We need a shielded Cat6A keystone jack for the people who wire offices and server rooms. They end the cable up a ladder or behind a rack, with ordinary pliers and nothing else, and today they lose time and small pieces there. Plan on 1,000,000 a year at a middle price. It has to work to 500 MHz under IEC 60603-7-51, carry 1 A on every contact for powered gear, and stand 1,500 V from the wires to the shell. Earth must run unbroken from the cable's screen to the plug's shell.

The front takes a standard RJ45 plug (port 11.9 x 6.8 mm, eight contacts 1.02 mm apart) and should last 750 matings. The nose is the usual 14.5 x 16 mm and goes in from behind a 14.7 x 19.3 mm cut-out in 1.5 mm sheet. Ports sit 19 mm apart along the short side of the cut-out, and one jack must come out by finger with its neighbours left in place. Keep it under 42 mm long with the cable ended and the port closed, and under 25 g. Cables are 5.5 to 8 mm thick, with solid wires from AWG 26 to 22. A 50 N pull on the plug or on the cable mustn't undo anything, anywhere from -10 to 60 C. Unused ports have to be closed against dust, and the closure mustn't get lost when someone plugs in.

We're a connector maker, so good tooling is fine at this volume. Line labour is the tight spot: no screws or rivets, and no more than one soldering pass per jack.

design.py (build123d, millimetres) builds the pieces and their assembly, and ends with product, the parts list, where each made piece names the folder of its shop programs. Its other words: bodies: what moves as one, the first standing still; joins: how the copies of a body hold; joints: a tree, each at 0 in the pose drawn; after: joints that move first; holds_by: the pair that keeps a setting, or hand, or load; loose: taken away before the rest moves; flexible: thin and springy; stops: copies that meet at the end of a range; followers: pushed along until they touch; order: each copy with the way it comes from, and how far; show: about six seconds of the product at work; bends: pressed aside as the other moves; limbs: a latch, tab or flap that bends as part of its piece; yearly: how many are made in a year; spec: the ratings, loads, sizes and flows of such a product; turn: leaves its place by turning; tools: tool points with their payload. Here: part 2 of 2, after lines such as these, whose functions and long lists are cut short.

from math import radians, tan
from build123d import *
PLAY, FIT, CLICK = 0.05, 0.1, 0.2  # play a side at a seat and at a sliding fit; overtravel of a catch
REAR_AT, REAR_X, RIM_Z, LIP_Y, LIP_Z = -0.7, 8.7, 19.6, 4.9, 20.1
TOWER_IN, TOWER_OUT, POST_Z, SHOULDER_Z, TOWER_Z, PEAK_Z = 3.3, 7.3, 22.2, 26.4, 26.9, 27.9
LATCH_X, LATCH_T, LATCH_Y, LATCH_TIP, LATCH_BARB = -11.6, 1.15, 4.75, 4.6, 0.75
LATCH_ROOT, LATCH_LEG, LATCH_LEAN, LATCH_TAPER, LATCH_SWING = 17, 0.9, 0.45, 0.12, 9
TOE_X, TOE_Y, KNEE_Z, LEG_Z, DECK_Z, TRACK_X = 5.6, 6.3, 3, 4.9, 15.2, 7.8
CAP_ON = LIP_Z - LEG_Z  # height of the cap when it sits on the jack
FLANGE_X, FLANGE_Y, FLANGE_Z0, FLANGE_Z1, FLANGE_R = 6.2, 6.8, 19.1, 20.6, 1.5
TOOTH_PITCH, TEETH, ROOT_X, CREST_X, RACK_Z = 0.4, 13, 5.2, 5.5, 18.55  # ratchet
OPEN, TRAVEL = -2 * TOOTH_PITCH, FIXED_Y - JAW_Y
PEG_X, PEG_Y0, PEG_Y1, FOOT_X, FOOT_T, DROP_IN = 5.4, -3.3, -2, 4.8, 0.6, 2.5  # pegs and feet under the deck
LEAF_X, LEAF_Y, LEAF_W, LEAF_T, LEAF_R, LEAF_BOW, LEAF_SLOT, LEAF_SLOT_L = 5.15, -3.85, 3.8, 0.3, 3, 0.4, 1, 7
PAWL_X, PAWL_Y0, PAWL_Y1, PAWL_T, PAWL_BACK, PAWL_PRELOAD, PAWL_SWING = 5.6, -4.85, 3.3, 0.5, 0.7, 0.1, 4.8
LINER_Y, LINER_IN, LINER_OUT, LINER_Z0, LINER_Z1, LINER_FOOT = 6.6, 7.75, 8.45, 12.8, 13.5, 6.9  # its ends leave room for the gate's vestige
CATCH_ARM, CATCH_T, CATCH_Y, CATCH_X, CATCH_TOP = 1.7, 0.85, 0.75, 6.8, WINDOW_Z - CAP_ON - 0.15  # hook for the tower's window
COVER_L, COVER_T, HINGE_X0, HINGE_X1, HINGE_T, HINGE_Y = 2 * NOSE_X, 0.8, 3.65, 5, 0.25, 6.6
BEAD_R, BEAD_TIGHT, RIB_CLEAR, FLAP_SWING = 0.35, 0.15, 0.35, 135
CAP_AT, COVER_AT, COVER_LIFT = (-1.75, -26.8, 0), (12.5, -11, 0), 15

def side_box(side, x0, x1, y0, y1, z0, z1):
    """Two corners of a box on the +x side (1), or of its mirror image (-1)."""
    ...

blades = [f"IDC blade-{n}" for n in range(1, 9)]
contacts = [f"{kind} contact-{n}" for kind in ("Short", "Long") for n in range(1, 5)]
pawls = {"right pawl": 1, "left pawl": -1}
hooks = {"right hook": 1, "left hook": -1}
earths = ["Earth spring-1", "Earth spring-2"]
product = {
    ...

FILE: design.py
    "pieces": {
        "Housing": {"folder": "housing", "material": "zinc", "finish": "nickel"},
        "Terminal block": {"folder": "terminal_block", "material": "PA6 V0", "finish": "black plastic"},
        "Label": {"folder": "label", "material": "PET", "finish": "#d5e2e4 plastic"},
        "Board": {"folder": "board", "material": "FR4", "finish": "green plastic"},
        "IDC blade": {"folder": "idc_blade", "material": "phosphor bronze", "finish": "tin"},
        "Short contact": {"folder": "short_contact", "material": "phosphor bronze", "finish": "gold", "flexible": True},
        "Long contact": {"folder": "long_contact", "material": "phosphor bronze", "finish": "gold", "flexible": True},
        "Contact carrier": {"folder": "contact_carrier", "material": "PA6 V0", "finish": "black plastic"},
        "Shield spring": {"folder": "shield_spring", "material": "phosphor bronze", "finish": "nickel", "flexible": True},
        "Panel latch": {"folder": "panel_latch", "material": "PA6 V0", "finish": "black plastic"},
        "Cap": {"folder": "cap", "material": "zinc", "finish": "nickel"},
        "Clamp jaw": {"folder": "clamp_jaw", "material": "zinc", "finish": "nickel"},
        "Pawl spring": {"folder": "pawl_spring", "material": "stainless spring steel 301", "finish": "stainless steel", "flexible": True},
        "Cable spring": {"folder": "cable_spring", "material": "stainless spring steel 301", "finish": "stainless steel", "flexible": True},
        "Earth spring": {"folder": "earth_spring", "material": "phosphor bronze", "finish": "nickel", "flexible": True},
        "Liner": {"folder": "liner", "material": "PA6 V0", "finish": "#e4e4e8 plastic"},
        "Dust cover": {"folder": "dust_cover", "material": "PP", "finish": "black plastic"},
    },
    "bodies": {"jack": ["Housing-1"], "cap": ["Cap-1", "Liner-1", *earths], "jaw": ["Clamp jaw-1", "Pawl spring-1", "Cable spring-1"], "cover": ["Dust cover-1"]},
    "joins": [["Terminal block-1", "Housing-1", "snap"], ["Label-1", "Terminal block-1", "glue"], ["Liner-1", "Cap-1", "snap"],
              ["Panel latch-1", "Housing-1", "press"], *[[name, "Board-1", "press"] for name in blades],
              *[[name, "Contact carrier-1", "press"] for name in contacts], *[[name, "Board-1", "solder"] for name in contacts]],
    "joints": [
        {"name": "cap", "type": "turn-slide", "on": "jack", "moves": "cap", "at": [(CAP_AT[0] + REAR_AT) / 2, CAP_AT[1] / 2, 0], "axis": [0, 0, 1],
         "range": {"slide": [0, 30], "turn": [0, 180]}, "after": {"cap.slide": 30}, "loose": True},
        {"name": "cover", "type": "slide", "on": "jack", "moves": "cover", "at": COVER_AT, "axis": [0.3, 0, 1], "range": [0, COVER_LIFT], "loose": True},
        {"name": "clamp", "type": "slide", "on": "cap", "moves": "jaw", "at": [*CAP_AT[:2], DECK_Z], "axis": [0, 1, 0], "range": [OPEN, TRAVEL],
         "holds_by": ["Pawl spring-1", "Cap-1"]}],
    "stops": [{"joint": "clamp", "at": OPEN, "between": ["Clamp jaw-1", "Liner-1"]}, {"joint": "clamp", "at": TRAVEL, "between": ["Clamp jaw-1", "Cap-1"]}],
    "bends": [[name, "Housing-1"] for name in earths],
    "limbs": [
        {"name": "latch", "of": "Panel latch-1", "box": [[-13, -5, 4], [-9.5, 5, LATCH_ROOT - 1]], "at": [LATCH_X + LATCH_T / 2, 0, LATCH_ROOT - 1],
         "axis": [0, -1, 0], "range": [0, LATCH_SWING]},
        *[{"name": name, "of": "Pawl spring-1", "box": side_box(s, FOOT_X, TRACK_X, LEAF_Y + PLAY, FLANGE_Y, -1, 1),
           "at": [CAP_AT[0] + s * (PAWL_X + FLANGE_X) / 2, CAP_AT[1] + LEAF_Y, RACK_Z], "axis": [0, 0, -s], "range": [0, PAWL_SWING]} for name, s in pawls.items()],
        *[{"name": name, "of": "Liner-1", "box": side_box(s, CATCH_X - 0.2, LINER_OUT + PLAY, -CATCH_ARM - 0.2, CATCH_ARM + 0.2, LINER_FOOT, LINER_Z0 - 0.1),
           "at": [CAP_AT[0] + s * (TOWER_OUT + 0.4), CAP_AT[1], LINER_Z0 - 0.1], "axis": [0, -s, 0], "range": [0, 8]} for name, s in hooks.items()],
        {"name": "flap", "of": "Dust cover-1", "box": [[HINGE_X0 + 0.1, -8, -1], [18, 8, 4]], "at": [COVER_AT[0] + HINGE_X0 + 0.1, COVER_AT[1], HINGE_T / 2],
         "axis": [0, 1, 0], "range": [0, FLAP_SWING], "after": {"cover": COVER_LIFT}}],
    "followers": [{"joint": name, "between": [name, "Cap-1"], "toward": -1} for name in pawls]
    + [{"joint": name, "between": [name, "Terminal block-1"], "toward": -1} for name in hooks],
    "order": [
        {"group": "insert", "steps": [{"put": ["Contact carrier-1"]}, {"put": contacts, "path": [[0, 0, -4], [12, 0, 0]]},
                                      {"put": ["Board-1"], "from": [0, 0, 1], "travel": 5}, {"put": blades, "from": [0, 0, 1], "travel": 5}]},
        {"put": ["Housing-1"]},
        {"put": ["Shield spring-1", "Shield spring-2"], "from": [0, 0, 1], "travel": 20},
        {"put": ["@insert"], "from": [0, 0, 1], "travel": 20},
        {"put": ["Panel latch-1"], "from": [0, 0, 1], "travel": 24},
        {"put": ["Terminal block-1"], "from": [0, 0, 1], "travel": 12},
        {"put": ["Label-1"], "from": [0, 0, 1], "travel": 8},
        {"group": "sprung jaw", "steps": [{"put": ["Clamp jaw-1"]}, {"put": ["Pawl spring-1"], "from": [0, 1, 0], "travel": 8},
                                          {"put": ["Cable spring-1"], "from": [0, 0, -1], "travel": 6}]},
        {"group": "rear cap", "steps": [{"put": ["Cap-1"]}, {"put": ["@sprung jaw"], "path": [[0, -DROP_IN, 0], [0, 0, 8]]},
                                        {"put": earths, "from": [0, 0, -1], "travel": 16}, {"put": ["Liner-1"], "from": [0, 0, -1], "travel": 16}]},
        # Cap and cover are packed loose beside the jack
        {"put": ["@rear cap"], "from": [0, 0, 1], "travel": 30},
        {"put": ["Dust cover-1"], "from": [0, 0, 1], "travel": 10}],
    "show": [{"move": {"cap.slide": 30}, "seconds": 1}, {"move": {"cap.turn": 180}, "seconds": 1.2}, {"move": {"cap.slide": CAP_ON}, "seconds": 1.2},
             {"move": {"clamp": TRAVEL}, "seconds": 1.2}, {"move": {"latch": LATCH_SWING, "cover": COVER_LIFT}, "seconds": 0.8},
             {"move": {"latch": 0, "flap": FLAP_SWING}, "seconds": 1}],
    "spec": {"mates": [["Housing-1", "RJ45 jack"], ["Housing-1", "keystone jack"]],
             # With the latch pressed, the jack is first rocked off its fixed hook and then drawn back
             "swap": {"pull": [0, 0, 1], "grip": "Housing-1", "release": "latch", "tools": False},
             "volts": 57, "watts": 0.2, "amps": {"Short contact-1": 1, "Long contact-1": 1, "IDC blade-1": 1}, "grams": 21},
}
